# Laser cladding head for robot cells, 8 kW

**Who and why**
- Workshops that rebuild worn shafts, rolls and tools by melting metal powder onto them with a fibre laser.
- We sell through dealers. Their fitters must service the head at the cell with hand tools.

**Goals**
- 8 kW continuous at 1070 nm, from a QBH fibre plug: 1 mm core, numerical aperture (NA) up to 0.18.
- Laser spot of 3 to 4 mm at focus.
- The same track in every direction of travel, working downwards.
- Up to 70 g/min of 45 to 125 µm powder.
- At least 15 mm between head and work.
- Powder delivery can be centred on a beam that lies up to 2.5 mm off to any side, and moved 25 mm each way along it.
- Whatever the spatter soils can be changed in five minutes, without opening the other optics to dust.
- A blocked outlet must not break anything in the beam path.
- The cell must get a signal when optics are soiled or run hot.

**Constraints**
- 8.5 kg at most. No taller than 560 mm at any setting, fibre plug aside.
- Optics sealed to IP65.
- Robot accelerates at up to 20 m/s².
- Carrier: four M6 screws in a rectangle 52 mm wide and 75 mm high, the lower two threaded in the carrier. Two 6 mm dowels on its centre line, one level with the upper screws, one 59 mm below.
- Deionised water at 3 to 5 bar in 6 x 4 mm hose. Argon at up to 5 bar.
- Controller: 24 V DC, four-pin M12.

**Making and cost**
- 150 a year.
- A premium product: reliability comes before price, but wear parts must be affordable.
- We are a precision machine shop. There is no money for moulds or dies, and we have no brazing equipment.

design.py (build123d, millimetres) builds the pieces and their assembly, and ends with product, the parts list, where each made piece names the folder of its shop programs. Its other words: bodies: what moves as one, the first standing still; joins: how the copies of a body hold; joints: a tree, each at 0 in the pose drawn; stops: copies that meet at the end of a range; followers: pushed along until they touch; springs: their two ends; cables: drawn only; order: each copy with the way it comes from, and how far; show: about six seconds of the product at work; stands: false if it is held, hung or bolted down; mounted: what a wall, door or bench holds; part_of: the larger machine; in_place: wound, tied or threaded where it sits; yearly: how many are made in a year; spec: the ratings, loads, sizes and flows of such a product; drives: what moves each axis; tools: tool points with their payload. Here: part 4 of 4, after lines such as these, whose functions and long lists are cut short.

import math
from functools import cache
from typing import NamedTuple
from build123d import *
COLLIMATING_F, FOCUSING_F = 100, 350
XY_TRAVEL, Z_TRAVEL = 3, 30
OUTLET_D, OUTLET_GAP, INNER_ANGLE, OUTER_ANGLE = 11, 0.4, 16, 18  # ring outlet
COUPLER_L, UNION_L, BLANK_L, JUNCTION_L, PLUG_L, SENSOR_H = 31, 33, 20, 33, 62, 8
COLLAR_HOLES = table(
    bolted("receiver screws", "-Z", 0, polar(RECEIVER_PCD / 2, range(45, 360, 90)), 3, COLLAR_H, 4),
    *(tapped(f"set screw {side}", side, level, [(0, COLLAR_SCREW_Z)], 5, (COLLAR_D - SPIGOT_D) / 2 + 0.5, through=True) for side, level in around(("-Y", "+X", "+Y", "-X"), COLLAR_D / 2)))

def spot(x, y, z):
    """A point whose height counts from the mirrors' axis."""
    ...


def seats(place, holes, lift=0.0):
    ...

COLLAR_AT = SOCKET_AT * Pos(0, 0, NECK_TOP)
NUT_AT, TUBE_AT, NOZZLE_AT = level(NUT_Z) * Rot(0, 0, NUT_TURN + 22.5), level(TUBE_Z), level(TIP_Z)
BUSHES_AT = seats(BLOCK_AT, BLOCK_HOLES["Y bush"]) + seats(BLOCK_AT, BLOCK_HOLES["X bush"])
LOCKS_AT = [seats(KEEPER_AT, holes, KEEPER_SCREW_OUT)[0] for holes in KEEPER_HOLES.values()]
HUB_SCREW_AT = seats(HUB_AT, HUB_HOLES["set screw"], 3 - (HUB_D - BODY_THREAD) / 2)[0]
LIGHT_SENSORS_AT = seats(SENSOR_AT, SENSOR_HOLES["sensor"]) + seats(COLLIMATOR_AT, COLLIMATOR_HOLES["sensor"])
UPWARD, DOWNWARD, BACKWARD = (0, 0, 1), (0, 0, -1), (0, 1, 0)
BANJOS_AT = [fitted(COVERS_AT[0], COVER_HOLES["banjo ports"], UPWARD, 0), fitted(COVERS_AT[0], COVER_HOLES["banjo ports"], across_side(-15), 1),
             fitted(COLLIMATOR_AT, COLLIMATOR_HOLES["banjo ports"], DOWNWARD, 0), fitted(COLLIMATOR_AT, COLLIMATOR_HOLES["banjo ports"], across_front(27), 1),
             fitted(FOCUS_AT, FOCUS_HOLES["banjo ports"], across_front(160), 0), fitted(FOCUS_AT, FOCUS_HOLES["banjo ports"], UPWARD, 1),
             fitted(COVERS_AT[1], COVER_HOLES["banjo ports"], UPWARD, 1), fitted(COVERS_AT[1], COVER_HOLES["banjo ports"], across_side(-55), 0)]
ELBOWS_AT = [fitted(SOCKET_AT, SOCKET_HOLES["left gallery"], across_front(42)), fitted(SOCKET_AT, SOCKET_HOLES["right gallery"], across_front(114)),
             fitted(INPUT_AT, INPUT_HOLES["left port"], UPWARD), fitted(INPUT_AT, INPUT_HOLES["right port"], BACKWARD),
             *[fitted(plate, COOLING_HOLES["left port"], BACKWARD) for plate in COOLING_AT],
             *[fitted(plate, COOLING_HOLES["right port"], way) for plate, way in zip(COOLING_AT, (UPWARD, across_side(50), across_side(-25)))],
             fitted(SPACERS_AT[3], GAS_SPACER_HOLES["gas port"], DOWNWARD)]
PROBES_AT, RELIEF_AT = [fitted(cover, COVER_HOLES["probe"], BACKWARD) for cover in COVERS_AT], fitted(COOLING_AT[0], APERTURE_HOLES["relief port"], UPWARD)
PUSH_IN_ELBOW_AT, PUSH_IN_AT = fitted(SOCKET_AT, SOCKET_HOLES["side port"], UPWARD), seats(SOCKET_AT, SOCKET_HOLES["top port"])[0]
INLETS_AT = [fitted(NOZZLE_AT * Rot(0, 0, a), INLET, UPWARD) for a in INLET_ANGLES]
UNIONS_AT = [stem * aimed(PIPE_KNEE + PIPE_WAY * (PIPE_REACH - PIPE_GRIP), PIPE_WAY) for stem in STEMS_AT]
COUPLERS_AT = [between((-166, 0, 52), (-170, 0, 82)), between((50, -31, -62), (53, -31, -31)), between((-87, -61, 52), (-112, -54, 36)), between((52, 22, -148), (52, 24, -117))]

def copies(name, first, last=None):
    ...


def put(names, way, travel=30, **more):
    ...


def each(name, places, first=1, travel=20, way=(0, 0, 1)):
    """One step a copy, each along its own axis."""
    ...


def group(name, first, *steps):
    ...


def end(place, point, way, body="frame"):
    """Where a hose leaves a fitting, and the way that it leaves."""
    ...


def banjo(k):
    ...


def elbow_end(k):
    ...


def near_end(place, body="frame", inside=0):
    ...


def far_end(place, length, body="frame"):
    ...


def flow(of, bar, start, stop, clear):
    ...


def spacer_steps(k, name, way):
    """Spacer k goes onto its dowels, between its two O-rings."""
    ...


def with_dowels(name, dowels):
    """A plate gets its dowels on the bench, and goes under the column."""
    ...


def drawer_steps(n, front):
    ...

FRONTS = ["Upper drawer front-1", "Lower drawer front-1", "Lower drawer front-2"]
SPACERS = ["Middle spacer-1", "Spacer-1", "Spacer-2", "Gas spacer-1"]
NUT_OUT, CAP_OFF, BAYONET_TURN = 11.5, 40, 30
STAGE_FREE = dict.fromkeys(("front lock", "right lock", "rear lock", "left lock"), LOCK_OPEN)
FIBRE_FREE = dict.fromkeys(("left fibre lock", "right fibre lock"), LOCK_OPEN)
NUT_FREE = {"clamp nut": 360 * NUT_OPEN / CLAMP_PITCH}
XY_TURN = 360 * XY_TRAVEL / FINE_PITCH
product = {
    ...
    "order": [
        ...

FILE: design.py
        group("receiver", "Socket collar-1", put("Collar O-ring-2", "+Z"), put("Fibre receiver-1, Receiver ring-1", "+Z"), put(copies("Receiver screw", 1, 4), "-Z")), put("@receiver", "+Z"),
        *each("Collar screw", [seats(COLLAR_AT, holes)[0] for holes in list(COLLAR_HOLES.values())[1:]]),
        put("Dust cap-1", "+Z"),
        put(copies("Column dowel", 1, 2), "-Z"),
        put("Module O-ring-10", "-Z"), put("Window housing-1", "-Z"), put("Module O-ring-11", "-Z"), *with_dowels("Sensor plate-1", copies("Sensor dowel", 1, 2)),
        put("Module O-ring-12", "-Z"), put("Window housing-2", "-Z"), put("Module O-ring-13", "-Z"), *with_dowels("Aperture plate-1", copies("Column dowel", 3, 4)),
        put(copies("Column screw", 1, 4), "-Z", 60), put(copies("Spacer dowel", 1, 2), "-Z"),
        *spacer_steps(1, SPACERS[1], "-Z"), *with_dowels("Cooling plate-1", copies("Cooling dowel", 1, 2)),
        *spacer_steps(2, SPACERS[2], "-Z"), *with_dowels("Cooling plate-2", copies("Cooling dowel", 3, 4)),
        *spacer_steps(3, SPACERS[3], "-Z"), *with_dowels("Stage lid-1", copies("Spacer dowel", 3, 4)),
        put(copies("Spacer screw", 1, 4), "-Z", 75), put(copies("Blue cap", 1, 8), "-Y", 10),
        # every spring goes in at its free length, through the hole of the plug that then loads it
        group("slide", "Slide-1", put("Tube O-ring-1", "+Z"), put("Cross frame-1", "-Z", 45), put(copies("Spring", 7, 8), "-X"), put(copies("Frame plug", 1, 2), "-X")),
        group("jacket", "Water jacket-1", put("Inner jacket O-ring-1, Outer jacket O-ring-1", "+Z")),
        group("inner cone", "Inner cone-1", put("Gap shim-1", "+Z"), put("Distribution ring-1", "+Z"), put("Inner cone O-ring-1", "+Z")),
        group("outer cone", "Outer cone-1", put("Outer cone O-ring-1", "+Z")),
        group("nozzle", "Nozzle body-1", put("@jacket", "-Z"), put("@inner cone", "-Z", 45), put("@outer cone", "-Z", 45), *each("Inlet elbow", INLETS_AT),
              put("Upper disc-1", "+Z"), put("Disc nut-1", "+Z"), *each("Disc nut screw", [HUB_SCREW_AT]), put(copies("Shield post", 1, 4), "-Z"), put(copies("Disc screw", 1, 4), "+Z"),
              put("Shield disc-1", "-Z", 45), put(copies("Shield screw", 1, 4), "-Z"), put(copies("Inlet stem", 1, 6), "+Z"), *each("Inlet union", UNIONS_AT)),
        group("stage", "Centring block-1", *each("Adjuster bush", BUSHES_AT), put("@slide", "+Z", 50), put("Keeper plate-1", "-Z"), *each("Keeper screw", LOCKS_AT),
              put("Y adjuster-1", "-Y", 35), put("X adjuster-1", "+X", 35), put(copies("Spring", 3, 6), "+Y", 40), put(copies("Spring plug", 1, 4), "+Y"), put(copies("Grease screw", 1, 2), "-Y"),
              put("Clamp ring-1", "-Z"), put("Clamp nut-1", "-Z"), put("Tube-1", "-Z", 100), put("Stop ring-1", "+Z")),
        put("Stage seal-1", "-Z"), put("@stage", "-Z", 50), put(copies("Lid screw", 1, 4), "-Z"), put("Nozzle O-ring-1", "-Z"), put("@nozzle", "-Z", 80),
        *[step for n, front in enumerate(FRONTS, 1) for step in drawer_steps(n, front)],
        put(copies("Plate dowel", 1, 2), "+Y"), put("Mounting plate-1", "+Y"), put(copies("Plate screw", 1, 4), "+Y"),
        put("Lead clip-1, Hose clip-1", "+Y"), put(copies("Clip screw", 1, 2), "+Y"), put("Bracket-1", "+Z"), put(copies("Bracket screw", 1, 2), "+Z"),
        *[put([f"Banjo {part}-{k + 1}" for part in ("body", "bolt", "nut")], tuple(Plane(at).z_dir), 15) for k, at in enumerate(BANJOS_AT)],
        *each("Hose elbow", ELBOWS_AT), *each("Push-in elbow", [PUSH_IN_ELBOW_AT]), *each("Push-in fitting", [PUSH_IN_AT]), put("Relief valve-1, Relief cap-1", "+X"),
        *each("Temperature sensor", PROBES_AT, travel=40), *each("Stray-light sensor", LIGHT_SENSORS_AT),
        put("Coupler-1", "-X"), put("Coupler-2, Coupler-4", "+X"), put("Coupler-3, Outlet union-1", "-Y"), *each("Blanking plug", [COUPLERS_AT[2]]), put("Cable junction-1, Sensor plug-1", "-X"),
        *[{"put": [f"{name} tag-1"], "in_place": "wound"} for name in ("Cable", "Short hose", "Long hose")]],
    "drives": [],  # every axis is set by hand
    # the tool point is where powder and beam meet; the head carries no load
    "tools": [{"on": "Outer cone-1", "at": list(spot(0, 0, -FOCUSING_F)), "payload_kg": 0}],
    "show": [
        {"move": {**STAGE_FREE, **FIBRE_FREE, **NUT_FREE, "dust cap": CAP_OFF}, "seconds": 0.7},
        {"move": {"nozzle z": -Z_TRAVEL}, "seconds": 1}, {"move": {"nozzle z": Z_TRAVEL - 5}, "seconds": 1.2},
        {"move": {"nozzle z": 0, "x knob": XY_TURN, "y knob": -XY_TURN, "fibre screw": 540}, "seconds": 1}, {"move": {"x knob": -XY_TURN, "y knob": XY_TURN, "fibre screw": -540}, "seconds": 1},
        {"move": {"x knob": 0, "y knob": 0, "fibre screw": 0}, "seconds": 0.8},
        {"move": {name: 0 for name in (*STAGE_FREE, *FIBRE_FREE, *NUT_FREE)}, "seconds": 0.7}, {"light": True, "seconds": 0.8}],
    # the rated mass is an upper limit; the gases' 5 bar is the supply's: with the tip plugged, the gas jet and the relief valve keep the windows at 0.5 bar
    "spec": {"grams": 8500, "ip": 65, "flows": [
        flow("water", 5, banjo(0), banjo(1), 3), flow("water", 5, banjo(2), banjo(3), 3), flow("water", 5, banjo(4), banjo(5), 3), flow("water", 5, banjo(6), banjo(7), 3),
        *[flow("water", 5, elbow_end(k), elbow_end(k + 3), 2) for k in (4, 5, 6)], flow("water", 5, elbow_end(2), elbow_end(3), 2),
        flow("water", 5, far_end(UNIONS_AT[4], UNION_L), far_end(UNIONS_AT[5], UNION_L), 2),
        flow("argon", 5, elbow_end(10), near_end(NOZZLE_AT), 0.3),
        flow("argon with metal powder", 5, far_end(UNIONS_AT[0], UNION_L), end(NOZZLE_AT, ((OUTLET_D + OUTLET_GAP) / 2 + 0.3, 0, 0), DOWNWARD), 0.3)]},
}
